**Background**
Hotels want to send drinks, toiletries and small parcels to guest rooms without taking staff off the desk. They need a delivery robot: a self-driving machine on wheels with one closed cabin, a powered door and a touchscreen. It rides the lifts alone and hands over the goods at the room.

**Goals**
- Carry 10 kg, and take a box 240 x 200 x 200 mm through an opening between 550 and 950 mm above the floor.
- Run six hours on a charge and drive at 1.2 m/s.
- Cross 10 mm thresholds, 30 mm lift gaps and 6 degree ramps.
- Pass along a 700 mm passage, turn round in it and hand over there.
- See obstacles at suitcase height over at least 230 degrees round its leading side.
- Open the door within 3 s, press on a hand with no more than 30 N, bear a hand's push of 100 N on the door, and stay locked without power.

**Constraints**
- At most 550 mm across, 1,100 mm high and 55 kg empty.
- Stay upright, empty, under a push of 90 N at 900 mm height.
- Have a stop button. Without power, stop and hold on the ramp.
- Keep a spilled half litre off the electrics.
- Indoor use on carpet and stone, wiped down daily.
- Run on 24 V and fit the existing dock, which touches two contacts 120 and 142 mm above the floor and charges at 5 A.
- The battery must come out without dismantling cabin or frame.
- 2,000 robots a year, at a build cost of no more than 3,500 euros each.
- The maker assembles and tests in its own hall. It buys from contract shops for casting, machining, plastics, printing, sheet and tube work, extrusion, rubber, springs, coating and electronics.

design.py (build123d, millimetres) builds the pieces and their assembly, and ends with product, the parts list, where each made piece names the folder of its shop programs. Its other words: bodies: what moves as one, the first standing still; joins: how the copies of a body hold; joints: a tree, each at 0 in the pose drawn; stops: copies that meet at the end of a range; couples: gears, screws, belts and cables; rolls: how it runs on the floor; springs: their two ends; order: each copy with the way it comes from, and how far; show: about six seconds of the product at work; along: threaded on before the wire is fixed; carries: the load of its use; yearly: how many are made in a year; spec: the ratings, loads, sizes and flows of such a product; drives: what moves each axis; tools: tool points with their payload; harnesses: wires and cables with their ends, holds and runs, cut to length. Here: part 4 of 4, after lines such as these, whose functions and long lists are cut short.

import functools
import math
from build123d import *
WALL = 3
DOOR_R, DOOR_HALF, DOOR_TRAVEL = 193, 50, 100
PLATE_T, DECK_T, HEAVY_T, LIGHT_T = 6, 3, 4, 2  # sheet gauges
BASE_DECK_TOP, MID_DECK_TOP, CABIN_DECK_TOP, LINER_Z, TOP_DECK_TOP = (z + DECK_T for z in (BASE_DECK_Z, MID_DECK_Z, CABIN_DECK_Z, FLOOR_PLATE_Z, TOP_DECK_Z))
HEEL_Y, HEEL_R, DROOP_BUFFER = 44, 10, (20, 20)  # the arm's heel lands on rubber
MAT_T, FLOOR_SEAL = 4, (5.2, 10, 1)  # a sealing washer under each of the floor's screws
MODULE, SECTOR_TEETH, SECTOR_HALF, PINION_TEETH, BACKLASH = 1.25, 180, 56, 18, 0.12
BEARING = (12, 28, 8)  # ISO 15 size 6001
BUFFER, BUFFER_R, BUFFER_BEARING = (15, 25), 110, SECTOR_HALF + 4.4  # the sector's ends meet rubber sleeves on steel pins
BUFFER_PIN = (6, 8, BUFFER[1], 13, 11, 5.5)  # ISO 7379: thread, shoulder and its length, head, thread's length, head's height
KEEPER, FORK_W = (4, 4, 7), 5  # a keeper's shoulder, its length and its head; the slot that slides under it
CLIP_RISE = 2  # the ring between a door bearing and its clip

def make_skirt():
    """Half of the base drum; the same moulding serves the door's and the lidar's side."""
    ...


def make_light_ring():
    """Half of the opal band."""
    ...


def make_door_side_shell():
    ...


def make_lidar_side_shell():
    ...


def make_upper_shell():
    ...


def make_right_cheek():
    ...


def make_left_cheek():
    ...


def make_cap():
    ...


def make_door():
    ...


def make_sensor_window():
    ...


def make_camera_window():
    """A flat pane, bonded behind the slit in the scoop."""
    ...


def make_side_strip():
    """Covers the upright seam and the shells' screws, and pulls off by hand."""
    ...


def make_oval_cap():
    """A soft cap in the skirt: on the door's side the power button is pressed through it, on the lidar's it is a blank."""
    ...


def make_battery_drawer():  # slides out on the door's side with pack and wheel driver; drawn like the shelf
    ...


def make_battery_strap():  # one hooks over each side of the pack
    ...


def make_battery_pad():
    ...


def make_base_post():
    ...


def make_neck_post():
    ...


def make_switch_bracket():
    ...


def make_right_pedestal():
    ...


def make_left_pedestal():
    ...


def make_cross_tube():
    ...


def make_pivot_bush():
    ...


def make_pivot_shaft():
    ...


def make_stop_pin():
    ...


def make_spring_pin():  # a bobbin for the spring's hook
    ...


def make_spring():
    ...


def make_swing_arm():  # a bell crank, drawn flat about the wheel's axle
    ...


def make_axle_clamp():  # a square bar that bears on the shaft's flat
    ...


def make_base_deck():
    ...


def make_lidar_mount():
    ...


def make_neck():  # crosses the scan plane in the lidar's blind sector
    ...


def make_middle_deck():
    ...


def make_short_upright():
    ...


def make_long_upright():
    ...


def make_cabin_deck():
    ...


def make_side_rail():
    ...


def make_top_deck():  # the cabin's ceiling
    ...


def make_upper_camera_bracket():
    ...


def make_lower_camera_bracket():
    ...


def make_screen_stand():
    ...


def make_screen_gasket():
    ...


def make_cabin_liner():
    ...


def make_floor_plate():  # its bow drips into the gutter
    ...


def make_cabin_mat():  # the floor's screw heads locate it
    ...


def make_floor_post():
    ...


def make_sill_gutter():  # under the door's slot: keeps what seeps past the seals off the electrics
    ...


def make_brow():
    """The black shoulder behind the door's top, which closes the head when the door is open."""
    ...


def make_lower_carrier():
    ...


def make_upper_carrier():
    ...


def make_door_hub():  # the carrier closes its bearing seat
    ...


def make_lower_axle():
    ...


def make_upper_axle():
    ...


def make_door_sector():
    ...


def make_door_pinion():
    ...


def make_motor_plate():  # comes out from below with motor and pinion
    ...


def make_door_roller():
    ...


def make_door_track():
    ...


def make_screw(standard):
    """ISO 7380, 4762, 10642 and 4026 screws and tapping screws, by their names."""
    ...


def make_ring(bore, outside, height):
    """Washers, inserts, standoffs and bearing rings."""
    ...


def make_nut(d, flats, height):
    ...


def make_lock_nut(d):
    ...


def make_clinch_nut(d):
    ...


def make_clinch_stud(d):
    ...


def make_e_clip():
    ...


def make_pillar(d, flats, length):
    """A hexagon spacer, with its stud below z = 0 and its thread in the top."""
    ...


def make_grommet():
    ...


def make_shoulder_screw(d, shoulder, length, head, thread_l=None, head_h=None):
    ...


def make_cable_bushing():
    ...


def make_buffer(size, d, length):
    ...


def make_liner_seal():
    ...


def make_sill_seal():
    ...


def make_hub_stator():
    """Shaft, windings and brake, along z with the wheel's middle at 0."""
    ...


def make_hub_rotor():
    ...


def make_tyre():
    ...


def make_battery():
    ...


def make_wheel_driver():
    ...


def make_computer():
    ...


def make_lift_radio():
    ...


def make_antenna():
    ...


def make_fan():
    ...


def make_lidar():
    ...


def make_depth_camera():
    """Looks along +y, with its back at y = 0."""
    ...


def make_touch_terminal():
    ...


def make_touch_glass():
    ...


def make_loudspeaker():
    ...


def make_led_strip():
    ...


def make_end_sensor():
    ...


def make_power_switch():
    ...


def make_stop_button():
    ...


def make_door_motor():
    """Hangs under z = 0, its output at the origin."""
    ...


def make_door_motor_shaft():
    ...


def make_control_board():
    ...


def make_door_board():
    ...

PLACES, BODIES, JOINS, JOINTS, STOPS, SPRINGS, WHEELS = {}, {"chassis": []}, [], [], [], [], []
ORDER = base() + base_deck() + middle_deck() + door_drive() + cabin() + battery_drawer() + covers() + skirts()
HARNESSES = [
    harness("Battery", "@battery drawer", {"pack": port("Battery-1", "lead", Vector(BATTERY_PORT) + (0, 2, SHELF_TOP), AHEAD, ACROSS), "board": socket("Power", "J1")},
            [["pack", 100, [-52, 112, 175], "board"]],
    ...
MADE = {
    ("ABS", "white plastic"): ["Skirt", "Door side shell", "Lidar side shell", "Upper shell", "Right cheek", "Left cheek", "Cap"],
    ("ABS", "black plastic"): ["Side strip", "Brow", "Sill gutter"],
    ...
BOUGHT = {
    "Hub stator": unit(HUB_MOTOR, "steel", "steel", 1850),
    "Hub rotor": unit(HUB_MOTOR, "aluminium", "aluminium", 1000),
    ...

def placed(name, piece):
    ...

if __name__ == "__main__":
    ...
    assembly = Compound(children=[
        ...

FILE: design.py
        *placed("Keeper", make_shoulder_screw(3, *KEEPER)),  # Keeper
        PLACES["Right pedestal"][0] * make_right_pedestal(),  # Right pedestal-1
        PLACES["Cross tube"][0] * make_cross_tube(),  # Cross tube-1
        *placed("Stop pin", make_stop_pin()),  # Stop pin
        *placed("Swing arm", make_swing_arm()),  # Swing arm
        *placed("Hub stator", make_hub_stator()),  # Hub stator
        *placed("Hub rotor", make_hub_rotor()),  # Hub rotor
        *placed("Tyre", make_tyre()),  # Tyre
        *placed("Spring", make_spring()),  # Spring
        *placed("Pivot shaft", make_pivot_shaft()),  # Pivot shaft
        *placed("Spring pin", make_spring_pin()),  # Spring pin
        *placed("Axle clamp", make_axle_clamp()),  # Axle clamp
        *placed("Pivot bush", make_pivot_bush()),  # Pivot bush
        *placed("Lock nut M6", make_lock_nut(6)),  # Lock nut M6
        *placed("Droop buffer", make_buffer(DROOP_BUFFER, 6, PLATE_T)),  # Droop buffer
        *placed("E clip", make_e_clip()),  # E clip
        PLACES["Left pedestal"][0] * make_left_pedestal(),  # Left pedestal-1
        PLACES["Base deck"][0] * make_base_deck(),  # Base deck-1
        *placed("Clinch nut M5", make_clinch_nut(5)),  # Clinch nut M5
        *placed("Cable bushing", make_cable_bushing()),  # Cable bushing
        PLACES["Switch bracket"][0] * make_switch_bracket(),  # Switch bracket-1
        PLACES["Power switch"][0] * make_power_switch(),  # Power switch-1
        *placed("Panel nut", make_nut(16, 24, 8)),  # Panel nut
        PLACES["LED strip"][0] * make_led_strip(),  # LED strip-1
        PLACES["Lidar mount"][0] * make_lidar_mount(),  # Lidar mount-1
        PLACES["Lidar"][0] * make_lidar(),  # Lidar-1
        *placed("Neck", make_neck()),  # Neck
        *placed("Neck post", make_neck_post()),  # Neck post
        *placed("Base post", make_base_post()),  # Base post
        PLACES["Middle deck"][0] * make_middle_deck(),  # Middle deck-1
        PLACES["Computer"][0] * make_computer(),  # Computer-1
        PLACES["Lift radio"][0] * make_lift_radio(),  # Lift radio-1
        *placed("Antenna", make_antenna()),  # Antenna
        PLACES["Fan"][0] * make_fan(),  # Fan-1
        *placed("Short upright", make_short_upright()),  # Short upright
        *placed("Long upright", make_long_upright()),  # Long upright
        PLACES["Control board"][0] * make_control_board(),  # Control board-1
        PLACES["Door board"][0] * make_door_board(),  # Door board-1
        *placed("Door hub", make_door_hub()),  # Door hub
        *placed("Bearing outer ring", make_ring(17.2, *BEARING[1:])),  # Bearing outer ring
        *placed("Bearing inner ring", make_ring(BEARING[0], 17.1, BEARING[2])),  # Bearing inner ring
        PLACES["Lower carrier"][0] * make_lower_carrier(),  # Lower carrier-1
        *placed("Roller washer", make_ring(4.3, 9, 0.8)),  # Roller washer
        *placed("Door roller", make_door_roller()),  # Door roller
        *placed("Shoulder screw", make_shoulder_screw(4, 5, 8, 9)),  # Shoulder screw
        PLACES["Door sector"][0] * make_door_sector(),  # Door sector-1
        PLACES["Motor plate"][0] * make_motor_plate(),  # Motor plate-1
        PLACES["Door motor"][0] * make_door_motor(),  # Door motor-1
        PLACES["Door motor shaft"][0] * make_door_motor_shaft(),  # Door motor shaft-1
        PLACES["Door pinion"][0] * make_door_pinion(),  # Door pinion-1
        PLACES["Cabin deck"][0] * make_cabin_deck(),  # Cabin deck-1
        PLACES["Door track"][0] * make_door_track(),  # Door track-1
        *placed("End sensor", make_end_sensor()),  # End sensor
        *placed("End sensor nut", make_nut(8, 13, 4)),  # End sensor nut
        *placed("Door buffer", make_ring(BUFFER_PIN[1], *BUFFER)),  # Door buffer
        *placed("Buffer pin", make_shoulder_screw(*BUFFER_PIN)),  # Buffer pin
        *placed("Lock nut M4", make_lock_nut(4)),  # Lock nut M4
        PLACES["Lower axle"][0] * make_lower_axle(),  # Lower axle-1
        *placed("Floor post", make_floor_post()),  # Floor post
        *placed("Bearing shim", make_ring(12.1, 18, CLIP_RISE)),  # Bearing shim
        *placed("Side rail", make_side_rail()),  # Side rail
        *placed("Grommet", make_grommet()),  # Grommet
        PLACES["Sill gutter"][0] * make_sill_gutter(),  # Sill gutter-1
        PLACES["Liner seal"][0] * make_liner_seal(),  # Liner seal-1
        PLACES["Sill seal"][0] * make_sill_seal(),  # Sill seal-1
        *placed("Sealing washer", make_ring(*FLOOR_SEAL)),  # Sealing washer
        PLACES["Screen stand"][0] * make_screen_stand(),  # Screen stand-1
        PLACES["Touch terminal"][0] * make_touch_terminal(),  # Touch terminal-1
        PLACES["Touch glass"][0] * make_touch_glass(),  # Touch glass-1
        PLACES["Screen gasket"][0] * make_screen_gasket(),  # Screen gasket-1
        PLACES["Top deck"][0] * make_top_deck(),  # Top deck-1
        *placed("Clinch stud M3", make_clinch_stud(3)),  # Clinch stud M3
        PLACES["Upper axle"][0] * make_upper_axle(),  # Upper axle-1
        PLACES["Brow"][0] * make_brow(),  # Brow-1
        PLACES["Upper camera bracket"][0] * make_upper_camera_bracket(),  # Upper camera bracket-1
        *placed("Depth camera", make_depth_camera()),  # Depth camera
        PLACES["Loudspeaker"][0] * make_loudspeaker(),  # Loudspeaker-1
        *placed("Lock nut M3", make_lock_nut(3)),  # Lock nut M3
        PLACES["Upper carrier"][0] * make_upper_carrier(),  # Upper carrier-1
        PLACES["Lower camera bracket"][0] * make_lower_camera_bracket(),  # Lower camera bracket-1
        PLACES["Floor plate"][0] * make_floor_plate(),  # Floor plate-1
        PLACES["Cabin liner"][0] * make_cabin_liner(),  # Cabin liner-1
        PLACES["Cabin mat"][0] * make_cabin_mat(),  # Cabin mat-1
        PLACES["Door"][0] * make_door(),  # Door-1
        PLACES["Battery drawer"][0] * make_battery_drawer(),  # Battery drawer-1
        PLACES["Wheel driver"][0] * make_wheel_driver(),  # Wheel driver-1
        PLACES["Battery"][0] * make_battery(),  # Battery-1
        PLACES["Battery pad"][0] * make_battery_pad(),  # Battery pad-1
        *placed("Battery strap", make_battery_strap()),  # Battery strap
        *placed("Clinch stud M4", make_clinch_stud(4)),  # Clinch stud M4
        PLACES["Cap"][0] * make_cap(),  # Cap-1
        *placed("Insert", make_ring(4, 5, -8)),  # Insert
        PLACES["Cap pillar 50"][0] * make_pillar(4, 7, 50),  # Cap pillar 50-1
        *placed("Cap pillar 80", make_pillar(4, 7, 80)),  # Cap pillar 80
        PLACES["Upper shell"][0] * make_upper_shell(),  # Upper shell-1
        PLACES["Camera window"][0] * make_camera_window(),  # Camera window-1
        PLACES["Stop button"][0] * make_stop_button(),  # Stop button-1
        PLACES["Door side shell"][0] * make_door_side_shell(),  # Door side shell-1
        PLACES["Sensor window"][0] * make_sensor_window(),  # Sensor window-1
        PLACES["Right cheek"][0] * make_right_cheek(),  # Right cheek-1
        PLACES["Left cheek"][0] * make_left_cheek(),  # Left cheek-1
        PLACES["Lidar side shell"][0] * make_lidar_side_shell(),  # Lidar side shell-1
        *placed("Side strip", make_side_strip()),  # Side strip
        *placed("Skirt", make_skirt()),  # Skirt
        *placed("Oval cap", make_oval_cap()),  # Oval cap
        *placed("Light ring", make_light_ring()),  # Light ring
        *placed("Button screw M3x16", make_screw("ISO7380 M3x16")),  # Button screw M3x16
        *placed("Button screw M3x20", make_screw("ISO7380 M3x20")),  # Button screw M3x20
        *placed("Button screw M3x6", make_screw("ISO7380 M3x6")),  # Button screw M3x6
        *placed("Button screw M3x8", make_screw("ISO7380 M3x8")),  # Button screw M3x8
        *placed("Button screw M4x10", make_screw("ISO7380 M4x10")),  # Button screw M4x10
        *placed("Button screw M4x8", make_screw("ISO7380 M4x8")),  # Button screw M4x8
        *placed("Button screw M5x10", make_screw("ISO7380 M5x10")),  # Button screw M5x10
        *placed("Button screw M5x12", make_screw("ISO7380 M5x12")),  # Button screw M5x12
        *placed("Button screw M5x16", make_screw("ISO7380 M5x16")),  # Button screw M5x16
        *placed("Button screw M5x25", make_screw("ISO7380 M5x25")),  # Button screw M5x25
        *placed("Button screw M5x8", make_screw("ISO7380 M5x8")),  # Button screw M5x8
        *placed("Button screw M6x10", make_screw("ISO7380 M6x10")),  # Button screw M6x10
        *placed("Button screw M6x12", make_screw("ISO7380 M6x12")),  # Button screw M6x12
        *placed("Button screw M6x16", make_screw("ISO7380 M6x16")),  # Button screw M6x16
        *placed("Button screw M6x25", make_screw("ISO7380 M6x25")),  # Button screw M6x25
        *placed("Button screw M6x30", make_screw("ISO7380 M6x30")),  # Button screw M6x30
        *placed("Cap screw M3x10", make_screw("ISO4762 M3x10")),  # Cap screw M3x10
        *placed("Cap screw M5x20", make_screw("ISO4762 M5x20")),  # Cap screw M5x20
        *placed("Countersunk screw M4x16", make_screw("ISO10642 M4x16")),  # Countersunk screw M4x16
        *placed("Countersunk screw M6x16", make_screw("ISO10642 M6x16")),  # Countersunk screw M6x16
        PLACES["Set screw M4x6"][0] * make_screw("ISO4026 M4x6"),  # Set screw M4x6-1
        *placed("Tapping screw 3.5x13", make_screw("TAPPING 3.5x13")),  # Tapping screw 3.5x13
    ])

product = {
    "name": "Hotel delivery robot",
    "yearly": 2000,
    "pieces": {name: {"folder": name.lower().replace(" ", "_"), "material": material, "finish": finish} for (material, finish), names in MADE.items() for name in names} | BOUGHT,
    "bodies": BODIES,
    "joins": JOINS,
    "joints": JOINTS,
    "stops": STOPS,
    "springs": SPRINGS,
    "couples": [{"follows": "pinion", "drive": "door", "ratio": -SECTOR_TEETH / PINION_TEETH, "between": ["Door pinion-1", "Door sector-1"]}],
    "rolls": {"along": [0, 1, 0], "wheels": WHEELS},
    "drives": [{"joint": "right wheel", "by": ["Hub stator-1", "Hub rotor-1"], "rated": 7, "peak": 15, "speed": 1044, "brake": True},
               {"joint": "left wheel", "by": ["Hub stator-2", "Hub rotor-2"], "rated": 7, "peak": 15, "speed": 1044, "brake": True},
               {"joint": "door", "by": ["Door motor-1", "Door motor shaft-1"], "rated": 2, "peak": 3.5, "speed": 45}],  # the controller's limit spares a hand
    "tools": [{"on": "Cabin mat-1", "at": [0, 0, LINER_Z + WALL + MAT_T], "payload_kg": 10}],
    "carries": [{"on": ["Cabin mat-1"], "newtons": 100}],
    "harnesses": HARNESSES,
    "order": ORDER,
    "show": [{"move": {"roll": 500}, "seconds": 1.5}, {"light": True, "seconds": 0.3}, {"move": {"door": DOOR_TRAVEL}, "seconds": 2.3},
             {"move": {"door": 0}, "seconds": 2.3}, {"move": {"roll": 0}, "seconds": 1.5}],
    "spec": {"size": [500, 500, 970], "grams": 47000, "volts": 24, "run_hours": 6},
}
